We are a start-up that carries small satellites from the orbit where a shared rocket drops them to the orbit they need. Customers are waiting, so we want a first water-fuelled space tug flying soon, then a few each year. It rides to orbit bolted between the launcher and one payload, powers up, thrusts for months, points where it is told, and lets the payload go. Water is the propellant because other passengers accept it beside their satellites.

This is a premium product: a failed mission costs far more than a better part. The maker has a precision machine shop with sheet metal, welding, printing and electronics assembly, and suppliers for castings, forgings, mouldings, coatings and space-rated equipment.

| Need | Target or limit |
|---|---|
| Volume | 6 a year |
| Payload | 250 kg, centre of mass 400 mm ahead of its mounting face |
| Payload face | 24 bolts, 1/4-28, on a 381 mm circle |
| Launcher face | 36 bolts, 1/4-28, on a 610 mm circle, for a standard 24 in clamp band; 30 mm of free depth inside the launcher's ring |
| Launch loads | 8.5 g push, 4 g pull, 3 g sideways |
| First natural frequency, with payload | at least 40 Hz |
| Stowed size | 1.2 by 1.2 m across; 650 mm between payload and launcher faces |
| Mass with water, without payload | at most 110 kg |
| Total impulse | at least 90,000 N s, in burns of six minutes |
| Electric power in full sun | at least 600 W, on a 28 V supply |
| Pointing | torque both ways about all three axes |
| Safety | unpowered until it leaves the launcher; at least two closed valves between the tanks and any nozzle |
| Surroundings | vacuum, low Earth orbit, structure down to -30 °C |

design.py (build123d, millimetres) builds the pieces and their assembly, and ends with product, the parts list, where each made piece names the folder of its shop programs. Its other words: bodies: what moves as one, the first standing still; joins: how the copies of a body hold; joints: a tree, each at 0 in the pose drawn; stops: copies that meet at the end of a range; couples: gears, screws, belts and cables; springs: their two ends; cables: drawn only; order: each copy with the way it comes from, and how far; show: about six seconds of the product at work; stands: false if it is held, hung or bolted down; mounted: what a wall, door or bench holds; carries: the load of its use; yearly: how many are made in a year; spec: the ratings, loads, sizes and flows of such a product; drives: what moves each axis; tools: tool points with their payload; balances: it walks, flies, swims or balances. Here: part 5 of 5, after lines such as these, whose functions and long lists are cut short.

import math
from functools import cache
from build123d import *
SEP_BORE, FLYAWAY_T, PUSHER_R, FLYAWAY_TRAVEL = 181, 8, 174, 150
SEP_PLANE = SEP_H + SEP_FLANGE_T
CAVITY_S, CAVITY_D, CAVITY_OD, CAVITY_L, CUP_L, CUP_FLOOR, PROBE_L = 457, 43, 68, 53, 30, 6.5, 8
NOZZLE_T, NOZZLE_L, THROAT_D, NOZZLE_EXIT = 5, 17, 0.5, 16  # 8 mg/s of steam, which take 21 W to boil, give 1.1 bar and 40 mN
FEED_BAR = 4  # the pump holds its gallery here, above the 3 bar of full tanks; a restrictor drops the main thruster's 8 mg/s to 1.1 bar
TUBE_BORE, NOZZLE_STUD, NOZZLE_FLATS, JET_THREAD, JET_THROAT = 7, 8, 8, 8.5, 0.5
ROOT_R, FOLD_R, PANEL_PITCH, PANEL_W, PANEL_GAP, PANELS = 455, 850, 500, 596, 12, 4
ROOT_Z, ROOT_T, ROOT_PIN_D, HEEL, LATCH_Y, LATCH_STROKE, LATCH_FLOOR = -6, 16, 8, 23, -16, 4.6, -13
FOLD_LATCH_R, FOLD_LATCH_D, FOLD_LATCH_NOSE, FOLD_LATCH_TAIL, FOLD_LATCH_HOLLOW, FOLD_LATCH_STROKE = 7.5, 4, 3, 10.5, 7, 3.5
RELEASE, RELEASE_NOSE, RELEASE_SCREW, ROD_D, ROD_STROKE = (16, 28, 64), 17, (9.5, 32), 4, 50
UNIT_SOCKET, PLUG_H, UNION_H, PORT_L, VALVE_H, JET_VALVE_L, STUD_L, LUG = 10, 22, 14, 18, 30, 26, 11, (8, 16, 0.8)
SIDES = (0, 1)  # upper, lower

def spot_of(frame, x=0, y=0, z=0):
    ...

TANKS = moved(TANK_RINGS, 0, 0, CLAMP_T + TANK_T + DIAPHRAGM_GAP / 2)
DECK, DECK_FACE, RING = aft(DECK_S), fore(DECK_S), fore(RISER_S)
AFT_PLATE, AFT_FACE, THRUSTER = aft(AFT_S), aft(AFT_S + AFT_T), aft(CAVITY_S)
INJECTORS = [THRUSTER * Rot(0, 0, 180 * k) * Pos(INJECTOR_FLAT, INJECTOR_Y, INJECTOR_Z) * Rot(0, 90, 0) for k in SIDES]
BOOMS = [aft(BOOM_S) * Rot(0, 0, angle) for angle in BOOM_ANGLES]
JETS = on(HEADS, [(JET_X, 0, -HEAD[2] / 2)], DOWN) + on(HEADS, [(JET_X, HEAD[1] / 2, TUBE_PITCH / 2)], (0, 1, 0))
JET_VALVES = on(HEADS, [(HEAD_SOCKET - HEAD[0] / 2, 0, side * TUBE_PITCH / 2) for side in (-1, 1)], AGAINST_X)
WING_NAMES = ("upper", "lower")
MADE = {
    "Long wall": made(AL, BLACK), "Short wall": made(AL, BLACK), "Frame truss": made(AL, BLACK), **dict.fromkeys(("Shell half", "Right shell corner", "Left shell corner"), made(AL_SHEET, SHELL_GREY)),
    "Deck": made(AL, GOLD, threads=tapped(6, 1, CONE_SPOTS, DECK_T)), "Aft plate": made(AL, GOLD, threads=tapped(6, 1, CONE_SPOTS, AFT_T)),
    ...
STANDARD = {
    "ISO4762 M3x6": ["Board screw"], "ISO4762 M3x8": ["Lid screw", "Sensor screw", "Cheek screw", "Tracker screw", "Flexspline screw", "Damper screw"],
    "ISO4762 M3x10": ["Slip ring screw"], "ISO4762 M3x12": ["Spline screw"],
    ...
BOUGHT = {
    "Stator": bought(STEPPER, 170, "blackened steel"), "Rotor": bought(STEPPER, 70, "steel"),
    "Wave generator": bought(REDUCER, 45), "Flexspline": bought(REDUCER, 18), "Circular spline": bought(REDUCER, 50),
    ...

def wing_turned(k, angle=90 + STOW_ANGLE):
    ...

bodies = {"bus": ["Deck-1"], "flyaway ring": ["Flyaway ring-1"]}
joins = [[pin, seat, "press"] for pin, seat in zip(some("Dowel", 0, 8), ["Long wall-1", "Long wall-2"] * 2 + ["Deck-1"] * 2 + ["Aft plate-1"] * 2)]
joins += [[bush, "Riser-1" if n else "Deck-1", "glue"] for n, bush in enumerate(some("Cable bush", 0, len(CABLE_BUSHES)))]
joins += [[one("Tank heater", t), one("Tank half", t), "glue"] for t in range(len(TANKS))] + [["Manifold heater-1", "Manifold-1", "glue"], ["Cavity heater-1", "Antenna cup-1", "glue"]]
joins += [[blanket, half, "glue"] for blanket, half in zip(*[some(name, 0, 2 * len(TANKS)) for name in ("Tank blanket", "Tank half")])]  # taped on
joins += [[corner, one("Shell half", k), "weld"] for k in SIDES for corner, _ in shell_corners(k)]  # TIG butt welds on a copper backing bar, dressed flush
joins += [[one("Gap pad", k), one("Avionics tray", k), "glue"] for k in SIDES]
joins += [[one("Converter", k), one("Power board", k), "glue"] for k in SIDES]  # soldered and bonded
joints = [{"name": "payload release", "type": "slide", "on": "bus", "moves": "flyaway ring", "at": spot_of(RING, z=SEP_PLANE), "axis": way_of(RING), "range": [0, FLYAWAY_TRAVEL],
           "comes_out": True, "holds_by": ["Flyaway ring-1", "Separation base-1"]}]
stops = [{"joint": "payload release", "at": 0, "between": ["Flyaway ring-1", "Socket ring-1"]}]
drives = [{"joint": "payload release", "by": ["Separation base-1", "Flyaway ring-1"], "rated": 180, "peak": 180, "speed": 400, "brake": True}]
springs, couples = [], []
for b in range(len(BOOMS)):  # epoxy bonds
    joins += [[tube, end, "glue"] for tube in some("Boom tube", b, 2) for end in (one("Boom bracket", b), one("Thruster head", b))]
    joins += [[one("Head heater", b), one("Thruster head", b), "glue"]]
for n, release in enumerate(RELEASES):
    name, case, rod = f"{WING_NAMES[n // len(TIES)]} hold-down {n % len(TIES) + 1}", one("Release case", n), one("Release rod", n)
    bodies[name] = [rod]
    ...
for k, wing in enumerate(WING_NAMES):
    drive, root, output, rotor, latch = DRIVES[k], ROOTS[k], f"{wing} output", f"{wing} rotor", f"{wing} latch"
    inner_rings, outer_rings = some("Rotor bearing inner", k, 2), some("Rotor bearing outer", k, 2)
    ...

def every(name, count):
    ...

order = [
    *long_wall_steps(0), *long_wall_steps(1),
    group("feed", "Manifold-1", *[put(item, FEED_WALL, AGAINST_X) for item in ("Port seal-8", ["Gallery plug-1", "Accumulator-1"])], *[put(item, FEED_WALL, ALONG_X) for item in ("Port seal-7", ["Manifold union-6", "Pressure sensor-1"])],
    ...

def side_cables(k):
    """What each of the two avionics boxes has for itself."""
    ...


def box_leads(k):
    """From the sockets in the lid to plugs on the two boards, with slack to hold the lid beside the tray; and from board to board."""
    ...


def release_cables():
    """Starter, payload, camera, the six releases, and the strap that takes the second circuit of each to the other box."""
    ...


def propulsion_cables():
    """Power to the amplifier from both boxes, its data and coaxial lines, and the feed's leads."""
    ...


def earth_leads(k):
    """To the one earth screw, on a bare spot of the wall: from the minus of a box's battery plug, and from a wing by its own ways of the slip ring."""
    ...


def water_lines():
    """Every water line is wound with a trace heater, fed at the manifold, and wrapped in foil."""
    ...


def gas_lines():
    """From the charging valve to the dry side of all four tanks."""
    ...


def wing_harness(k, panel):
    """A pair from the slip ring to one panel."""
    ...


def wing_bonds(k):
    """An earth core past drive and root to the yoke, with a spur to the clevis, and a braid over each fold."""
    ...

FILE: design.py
# Rails, in each of the two avionics boxes. Their minus meets the structure at the earth screw alone.
#   awake, 5 V 5 mA: a regulator that the wing or the pack feeds, whichever is higher, through a second contact of the separation switch, so that in flight the sun alone restarts a flat vehicle; it runs the four comparators, and without it the wing's switches stay open
#   pack, 28 V 26 A at most: battery 8s3p through the battery plug and a 30 A fuse. Nothing hangs on it but the awake regulator, behind its contact of the separation switch, the arming switch and the two ways to charge it:
#     its wing, two halves of 33 V 5 A, through slip ring, wing plug, and a diode and a high-side switch each, then through the step-down converter and a diode that keeps the pack from feeding it; the ground, 3 A, through charging socket, service plug, fuse and diode
#     both switches open at 33.1 V (until 31.7 V), under 3 C and over 45 C by the pack's thermistor (service plug), and on the computer's word; the second half comes in only on its word, for a burn; until then the converter gives 5 A at most, so the pack takes 0.5 C at most
#   28 V bus, 18 A in a burn: the pack behind the arming switch, which conducts only while arming plug and separation switch close its loop on the service plug (the stop circuit); computer, radio and drives are dead until then
#     under 23.7 V a comparator opens that loop and sheds every load, until the wing has charged the pack to 26.8 V
#   28 V fire, 7 A: the bus behind a fuse and a second switch, which the computer closes by a line of its own, and only for a release
#   5 V, 3 A: step-down converter on the control board; 3.3 V, 0.5 A: regulator behind it
# Loads, behind branch fuses:
#   wing stepper, 22 V 0.45 A: two bridges on the control board, drive plug; absolute encoder: 5 V, clock and data, drive plug
#   three releases of its own wing 2.7 A, second circuits of the other wing's 2.7 A, starter 1.5 A: fire rail and three low-side switches, release plug; the separation ring's switch: an input, release plug
#   amplifier, 9 A from each box: high-side switch and a diode that keeps the two buses apart, amplifier plug; its minus is never switched; its coaxial line ends on the cavity's probe
#   pump 0.4 A, vaporiser 2.2 A, cavity heater 1.1 A: low-side switches, feed plug; payload, 1 A: high-side switch, feed plug
#   isolation valves, 0.15 A, and the two coils of the tanks' latch valve, 0.2 A: low-side switches on the control board, feed plug; pressure sensor: 5 V and an analogue input, feed plug
#   two tank heaters 0.6 A, manifold, pump and line heaters 1.1 A: bus and ground through their own thermostats, feed plug; the pack's heater, 0.5 A: wing or bus through diodes, service plug and a third contact of the separation switch
#   four jet valves, two head heaters and the two coils of their latch valve, 2.5 A in all: low-side switches on the control board, boom plug
#   radio (28 V), inertial unit, star tracker, two navigation receivers, two sun sensors, camera (5 V), the amplifier's tuning and the link to the other box: CAN, sensor plug
cables = [*release_cables(), *propulsion_cables(), *water_lines(), *gas_lines()]
for k in SIDES:
    cables += [*side_cables(k), *box_leads(k), *earth_leads(k), *wing_bonds(k), *[wing_harness(k, panel) for panel in range(PANELS)]]


def both(**values):
    """The same move on both wings."""
    return {f"{wing} {joint.replace('_', ' ')}": value for wing in WING_NAMES for joint, value in values.items()}


def all_joints(moved_by, value):
    """The same move on every joint whose name has this word."""
    return {joint["name"]: value for joint in joints if moved_by in joint["name"]}


# With its payload the vehicle's first modes on the launch ring lie at 42 and 44 Hz, and the frame's metal stays under 70 MPa.
# The launch pushes with 8.5 g, pulls with 4 g and shakes sideways with 3 g; the payload's centre lies 400 ahead of its ring. The worst pin takes 1.7 kN, of the 2.5 kN with which its jaw holds it down.
PAYLOAD_KG = 250
PAYLOAD_N, PAYLOAD_Z = round(9.81 * PAYLOAD_KG), SEP_PLANE + FLYAWAY_T

product = {
    "name": "Orbital transfer vehicle",
    "yearly": 6,
    "pieces": {
        **{name: {"folder": name.lower().replace(" ", "_").replace("-", "_"), **piece} for name, piece in MADE.items()},
        **{name: {"bought": size, **({"finish": "stainless steel"} if size.startswith("ISO") and name != "Leaf screw" else {})} for size, names in STANDARD.items() for name in names},
        **BOUGHT,
    },
    "bodies": bodies, "joins": joins, "joints": joints, "stops": stops, "couples": couples, "springs": springs, "drives": drives, "cables": cables, "order": order,
    "tools": [{"on": "Flyaway ring-1", "at": spot_of(RING, z=PAYLOAD_Z), "payload_kg": PAYLOAD_KG}],
    "carries": [{"on": ["Flyaway ring-1"], "newtons": 8.5 * PAYLOAD_N, "way": [1, 0, 0]}],
    "balances": True, "stands": False, "mounted": ["Band ring-1"],
    "show": [
        {"move": {**all_joints("latch", FOLD_LATCH_STROKE), **both(latch=LATCH_STROKE), **wing_turned(0), **wing_turned(1)}, "seconds": 0.8},
        {"move": both(root=90, fold_1=180, fold_2=180, fold_3=180, fold_4=180), "seconds": 1.3},
        {"move": all_joints("hold-down", ROD_STROKE), "seconds": 0.2},
        {"move": all_joints("hold-down", 0), "seconds": 0.2},
        {"move": both(root=0, fold_1=0, fold_2=0, fold_3=0, fold_4=0), "seconds": 1.8},
        {"move": all_joints("latch", 0), "seconds": 0.1},
        {"move": both(drive=0), "seconds": 1.2},
        {"move": {"payload release": FLYAWAY_TRAVEL}, "seconds": 0.6},
    ],
    "spec": {
        "grams": 62000, "volts": 28,
        "hot": {"Vaporiser-1": 130, "Cavity heater-1": 110, **dict.fromkeys(every("Head heater", len(BOOMS)), 90), **dict.fromkeys([*every("Tank heater", len(TANKS)), "Manifold heater-1", "Pump-1"], 40)},
        "loads": [
            {"on": "Flyaway ring-1", "newtons": 4 * PAYLOAD_N, "way": [-1, 0, 0]},
            {"on": "Flyaway ring-1", "newtons": 3 * PAYLOAD_N, "way": [0, 0, 1], "at": spot_of(RING, z=PAYLOAD_Z + 400)},
            {"in": "Tank half-1", "bar": 3}, {"in": "Manifold-1", "bar": 6},
        ],
        "mates": [["Launch ring-1", "PCD 610"], ["Flyaway ring-1", "PCD 381"]],
        "flows": [
            {"of": "water", "bar": 1.1, "in": spot_of(INJECTORS[0], z=UNION_H - 1), "out": spot_of(THRUSTER, z=CAVITY_L + NOZZLE_L - 1), "bore": THROAT_D},
            {"of": "water", "bar": FEED_BAR, "in": spot_of(JET_VALVES[0], z=JET_VALVE_L - 1), "out": spot_of(JETS[0], z=3.5), "bore": JET_THROAT},
        ],
    },
}
